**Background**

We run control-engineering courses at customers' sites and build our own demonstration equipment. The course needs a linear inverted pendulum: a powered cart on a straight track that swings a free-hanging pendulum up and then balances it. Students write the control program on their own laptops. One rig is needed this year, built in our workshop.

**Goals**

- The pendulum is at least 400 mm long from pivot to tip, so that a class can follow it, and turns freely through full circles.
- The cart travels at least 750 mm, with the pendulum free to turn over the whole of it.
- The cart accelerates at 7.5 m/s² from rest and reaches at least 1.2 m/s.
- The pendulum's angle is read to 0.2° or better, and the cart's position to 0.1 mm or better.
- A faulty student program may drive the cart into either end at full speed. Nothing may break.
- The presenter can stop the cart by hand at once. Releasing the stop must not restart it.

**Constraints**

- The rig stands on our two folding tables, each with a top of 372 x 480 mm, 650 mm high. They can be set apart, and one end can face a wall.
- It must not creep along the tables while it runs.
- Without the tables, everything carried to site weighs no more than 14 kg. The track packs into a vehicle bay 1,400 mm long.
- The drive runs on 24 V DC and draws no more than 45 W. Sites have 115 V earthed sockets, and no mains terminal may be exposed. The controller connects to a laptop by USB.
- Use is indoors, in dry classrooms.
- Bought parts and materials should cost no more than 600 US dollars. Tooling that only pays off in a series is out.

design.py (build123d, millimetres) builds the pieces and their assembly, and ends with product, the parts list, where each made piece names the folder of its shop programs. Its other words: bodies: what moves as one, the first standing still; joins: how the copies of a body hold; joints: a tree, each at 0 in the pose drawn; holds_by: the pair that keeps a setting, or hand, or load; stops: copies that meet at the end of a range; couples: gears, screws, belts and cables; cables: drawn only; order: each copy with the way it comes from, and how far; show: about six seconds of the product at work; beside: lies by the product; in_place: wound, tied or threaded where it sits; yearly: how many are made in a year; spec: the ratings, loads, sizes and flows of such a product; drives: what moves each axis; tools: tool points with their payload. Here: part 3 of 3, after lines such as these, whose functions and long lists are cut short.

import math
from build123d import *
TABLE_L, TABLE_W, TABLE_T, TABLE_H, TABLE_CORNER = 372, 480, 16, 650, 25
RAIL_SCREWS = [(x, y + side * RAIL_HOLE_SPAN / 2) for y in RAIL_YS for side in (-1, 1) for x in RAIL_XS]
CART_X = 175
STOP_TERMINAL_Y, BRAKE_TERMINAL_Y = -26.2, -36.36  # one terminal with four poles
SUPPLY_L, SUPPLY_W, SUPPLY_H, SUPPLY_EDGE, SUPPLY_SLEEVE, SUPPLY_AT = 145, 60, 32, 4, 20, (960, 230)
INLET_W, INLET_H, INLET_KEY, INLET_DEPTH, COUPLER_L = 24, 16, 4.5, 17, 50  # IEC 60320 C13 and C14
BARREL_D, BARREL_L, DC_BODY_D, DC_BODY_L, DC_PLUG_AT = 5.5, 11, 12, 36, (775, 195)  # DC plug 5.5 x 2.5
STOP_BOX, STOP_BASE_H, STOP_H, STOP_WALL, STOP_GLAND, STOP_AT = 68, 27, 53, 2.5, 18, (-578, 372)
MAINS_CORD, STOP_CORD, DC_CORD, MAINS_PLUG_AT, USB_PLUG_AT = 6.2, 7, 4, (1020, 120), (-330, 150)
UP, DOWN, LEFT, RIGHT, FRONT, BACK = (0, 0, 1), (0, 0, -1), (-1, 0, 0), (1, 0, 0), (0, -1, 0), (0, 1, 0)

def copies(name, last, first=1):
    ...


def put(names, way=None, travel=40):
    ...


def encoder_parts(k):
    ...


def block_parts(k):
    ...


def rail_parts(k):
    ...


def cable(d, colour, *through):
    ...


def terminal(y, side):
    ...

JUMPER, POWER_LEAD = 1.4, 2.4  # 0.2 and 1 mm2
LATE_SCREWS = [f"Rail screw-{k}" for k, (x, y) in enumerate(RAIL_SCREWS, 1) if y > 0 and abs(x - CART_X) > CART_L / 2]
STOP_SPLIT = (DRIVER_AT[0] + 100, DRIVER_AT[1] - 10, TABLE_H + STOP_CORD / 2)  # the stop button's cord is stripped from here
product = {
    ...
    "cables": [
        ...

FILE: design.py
        cable(DC_CORD, "black", ((DC_PLUG_AT[0] + DC_BODY_L, DC_PLUG_AT[1], DC_BODY_D / 2), RIGHT),
              ((SUPPLY_AT[0] - SUPPLY_L / 2 - SUPPLY_SLEEVE, SUPPLY_AT[1], SUPPLY_H / 2), RIGHT)),
        cable(MAINS_CORD, "black", ((*MAINS_PLUG_AT, 13), RIGHT), ((SUPPLY_AT[0] + 170, SUPPLY_AT[1] - 55, MAINS_CORD), BACK),
              ((SUPPLY_AT[0] + SUPPLY_L / 2 + COUPLER_L, SUPPLY_AT[1], SUPPLY_H / 2), LEFT)),
        cable(STOP_CORD, "black",
              ((STOP_AT[0] + STOP_BOX / 2, STOP_AT[1], TABLE_H + STOP_BASE_H / 2), RIGHT),
              ((STOP_AT[0] + STOP_BOX / 2 + STOP_GLAND, STOP_AT[1], TABLE_H + STOP_BASE_H / 2), RIGHT),
              *[((x, 405, STOP_SPLIT[2] - sag), RIGHT) for x, sag in ((-430, 0), (-250, 0), (-50, 110), (150, 0), (380, 0))],
              ((440, 340, STOP_SPLIT[2]), FRONT),
              ((440, 240, STOP_SPLIT[2]), FRONT),
              (STOP_SPLIT, FRONT)),
        *[cable(POWER_LEAD, colour, (STOP_SPLIT, FRONT), (terminal(y, side), LEFT))
          for colour, y, side in (("brown", STOP_TERMINAL_Y, 1), ("blue", STOP_TERMINAL_Y, -1), ("black", BRAKE_TERMINAL_Y, 1), ("grey", BRAKE_TERMINAL_Y, -1))],
    ],
    # Set screws, face screws, motor screws, belt screws, buffers and the bar screw go in with medium thread locker.
    # The front rail is screwed down along a straightedge. The rear rail floats on two slack screws until the cart is on;
    # the cart is its gauge, and is run along to each pair of its screws as they are tightened.
    "order": [
        {"group": "belt loop", "steps": [
            put("Belt extension-1"), put("Buffer rod-1", RIGHT, 60), put("Buffer-1", LEFT), put("Buffer-2", RIGHT),
            {"put": ["Belt-1"], "in_place": "threaded"}, put(copies("Belt jaw", 2), DOWN), put(copies("Belt screw", 4), BACK)]},
        {"group": "cart top", "steps": [
            put("Cart plate-1"), put(copies("Bracket bolt", 2), DOWN), put("Encoder bracket-1", UP), put(copies("Bracket nut", 2), UP, 60),
            put([*encoder_parts(2), "Encoder shaft-2"], BACK, 130), put(copies("Face screw", 6, 4), FRONT)]},
        {"group": "bar", "steps": [put("Pendulum bar-1"), put("Bar hub-1", BACK)]},
        {"group": "housing", "steps": [put("Housing cheek-1"), put(copies("Dowel", 2), RIGHT), put("Housing wall-1", RIGHT)]},
        {"group": "drive", "steps": [
            put("Motor plate-1"), put(["Motor-1", "Motor rotor-1"], DOWN, 60), put(copies("Motor screw", 2), UP),
            put("Drive pulley-1", UP, 60), put("Set screw-1", BACK), put("Set screw-2", LEFT)]},
        {"group": "return head", "steps": [
            put("Return plate-1"), put([*encoder_parts(1), "Encoder shaft-1"], UP), put(copies("Face screw", 3), DOWN),
            put("Return pulley-1", DOWN), put("Set screw-3", LEFT), put("Set screw-4", BACK)]},
        {"group": "rig", "steps": [
            put("Plank-1"), put(copies("Rubber foot", 2), DOWN), put(copies("Foot screw", 2), DOWN), put(rail_parts(1), UP), put(rail_parts(2), UP),
            put([name for name in copies("Rail screw", len(RAIL_SCREWS)) if name not in LATE_SCREWS], UP),
            *[put(block_parts(k), RIGHT, 400) for k in range(1, 5)],
            put("Stop block-1", UP), put(copies("Block screw", 2), UP, 60), put(copies("Corner brace", 2), RIGHT), put(copies("End screw", 2), RIGHT, 60),
            put("@housing", RIGHT, 60), put(copies("Cheek screw", 2), BACK, 100),
            put("Motor block-1", UP), put("@drive", UP, 110), put(copies("Plate screw", 4), UP, 60), put(copies("Wall screw", 2), LEFT, 60),
            put("Return block-1", UP), put("@return head", UP), put(copies("Cabinet screw", 2), UP, 80),
            put("@belt loop", UP, 90), put("Tension screw-1", UP, 80),
            put("@cart top", UP), put("Cord clamp-1", UP), put([*copies("Cart screw", 4), "Extension screw-1"], UP), put(LATE_SCREWS, UP),
            put("Housing cap-1", UP), put(["Top bearing inner-1", "Top bearing outer-1"], UP), put(copies("Cabinet screw", 4, 3), UP),
            put("Cord clamp-2", BACK), put("Cord screw-1", BACK),
            put("@bar", FRONT), put("Bar screw-1", RIGHT)]},
        {"group": "controller", "steps": [
            put("Tray-1"), put(copies("Controller screw", 3), DOWN), put("Controller base-1", UP), put(copies("Spacer", 3), UP),
            put(["Controller board-1", "Controller sockets-1", "Controller cans-1"], UP), put(copies("Controller nut", 3), UP),
            put("Breadboard-1", UP), put("Breadboard-2", UP), put([*copies("Resistor", 5), "Lamp-1", "Run button-1", "Card module-1"], UP),
            put("Cable clip-1", UP), put("USB B plug-1", LEFT)]},
        {"group": "driver", "steps": [
            put("Driver board-1"), put(copies("Heat sink", 4), UP), put([*copies("High transistor", 2), *copies("Low transistor", 2)], UP),
            put(copies("Sink screw", 4), UP), put(copies("Sink nut", 4), DOWN), put(copies("Standoff", 4), DOWN), put(copies("Standoff screw", 4), UP)]},
        put(copies("Folding table", 2)), put(["Packing book-1", "Tray book-1"], UP), put("@rig", UP, 450),
        put("Brace strip-1", FRONT), put(copies("Brace screw", 2), FRONT, 60),
        put("@driver", UP, 80), put("@controller", UP), put(["Lead plug-1", "USB A plug-1"], UP, 80),
        put("Stop box-1", UP), put(copies("Box screw", 2), UP, 60), put("Brake resistor-1", UP), put(["Stop lid-1", "Stop head-1"], UP),
        put("Supply-1", UP), put("DC socket-1", UP), put("DC plug-1", RIGHT, 20), put("Mains coupler-1", RIGHT), put("Mains plug-1", UP),
    ],
    "show": [
        {"move": {"cart": -CART_X, "pendulum": -25}, "seconds": 0.7},
        {"move": {"cart": -CART_X - 130, "pendulum": 55}, "seconds": 0.6},
        {"move": {"cart": -CART_X + 30, "pendulum": -105}, "seconds": 0.7},
        {"move": {"cart": -CART_X - 120, "pendulum": 186}, "seconds": 1},
        {"move": {"cart": -CART_X - 60, "pendulum": 175}, "seconds": 0.4},
        {"move": {"cart": -CART_X - 380, "pendulum": 185}, "seconds": 1},
        {"move": {"cart": -CART_X + 90, "pendulum": 177}, "seconds": 1.4},
        {"move": {"cart": -CART_X, "pendulum": 180}, "seconds": 0.6},
    ],
    "beside": ["Supply-1", "DC socket-1", "Mains plug-1"],
    "spec": {"grams": 18000, "volts": 24, "watts": 45},
}
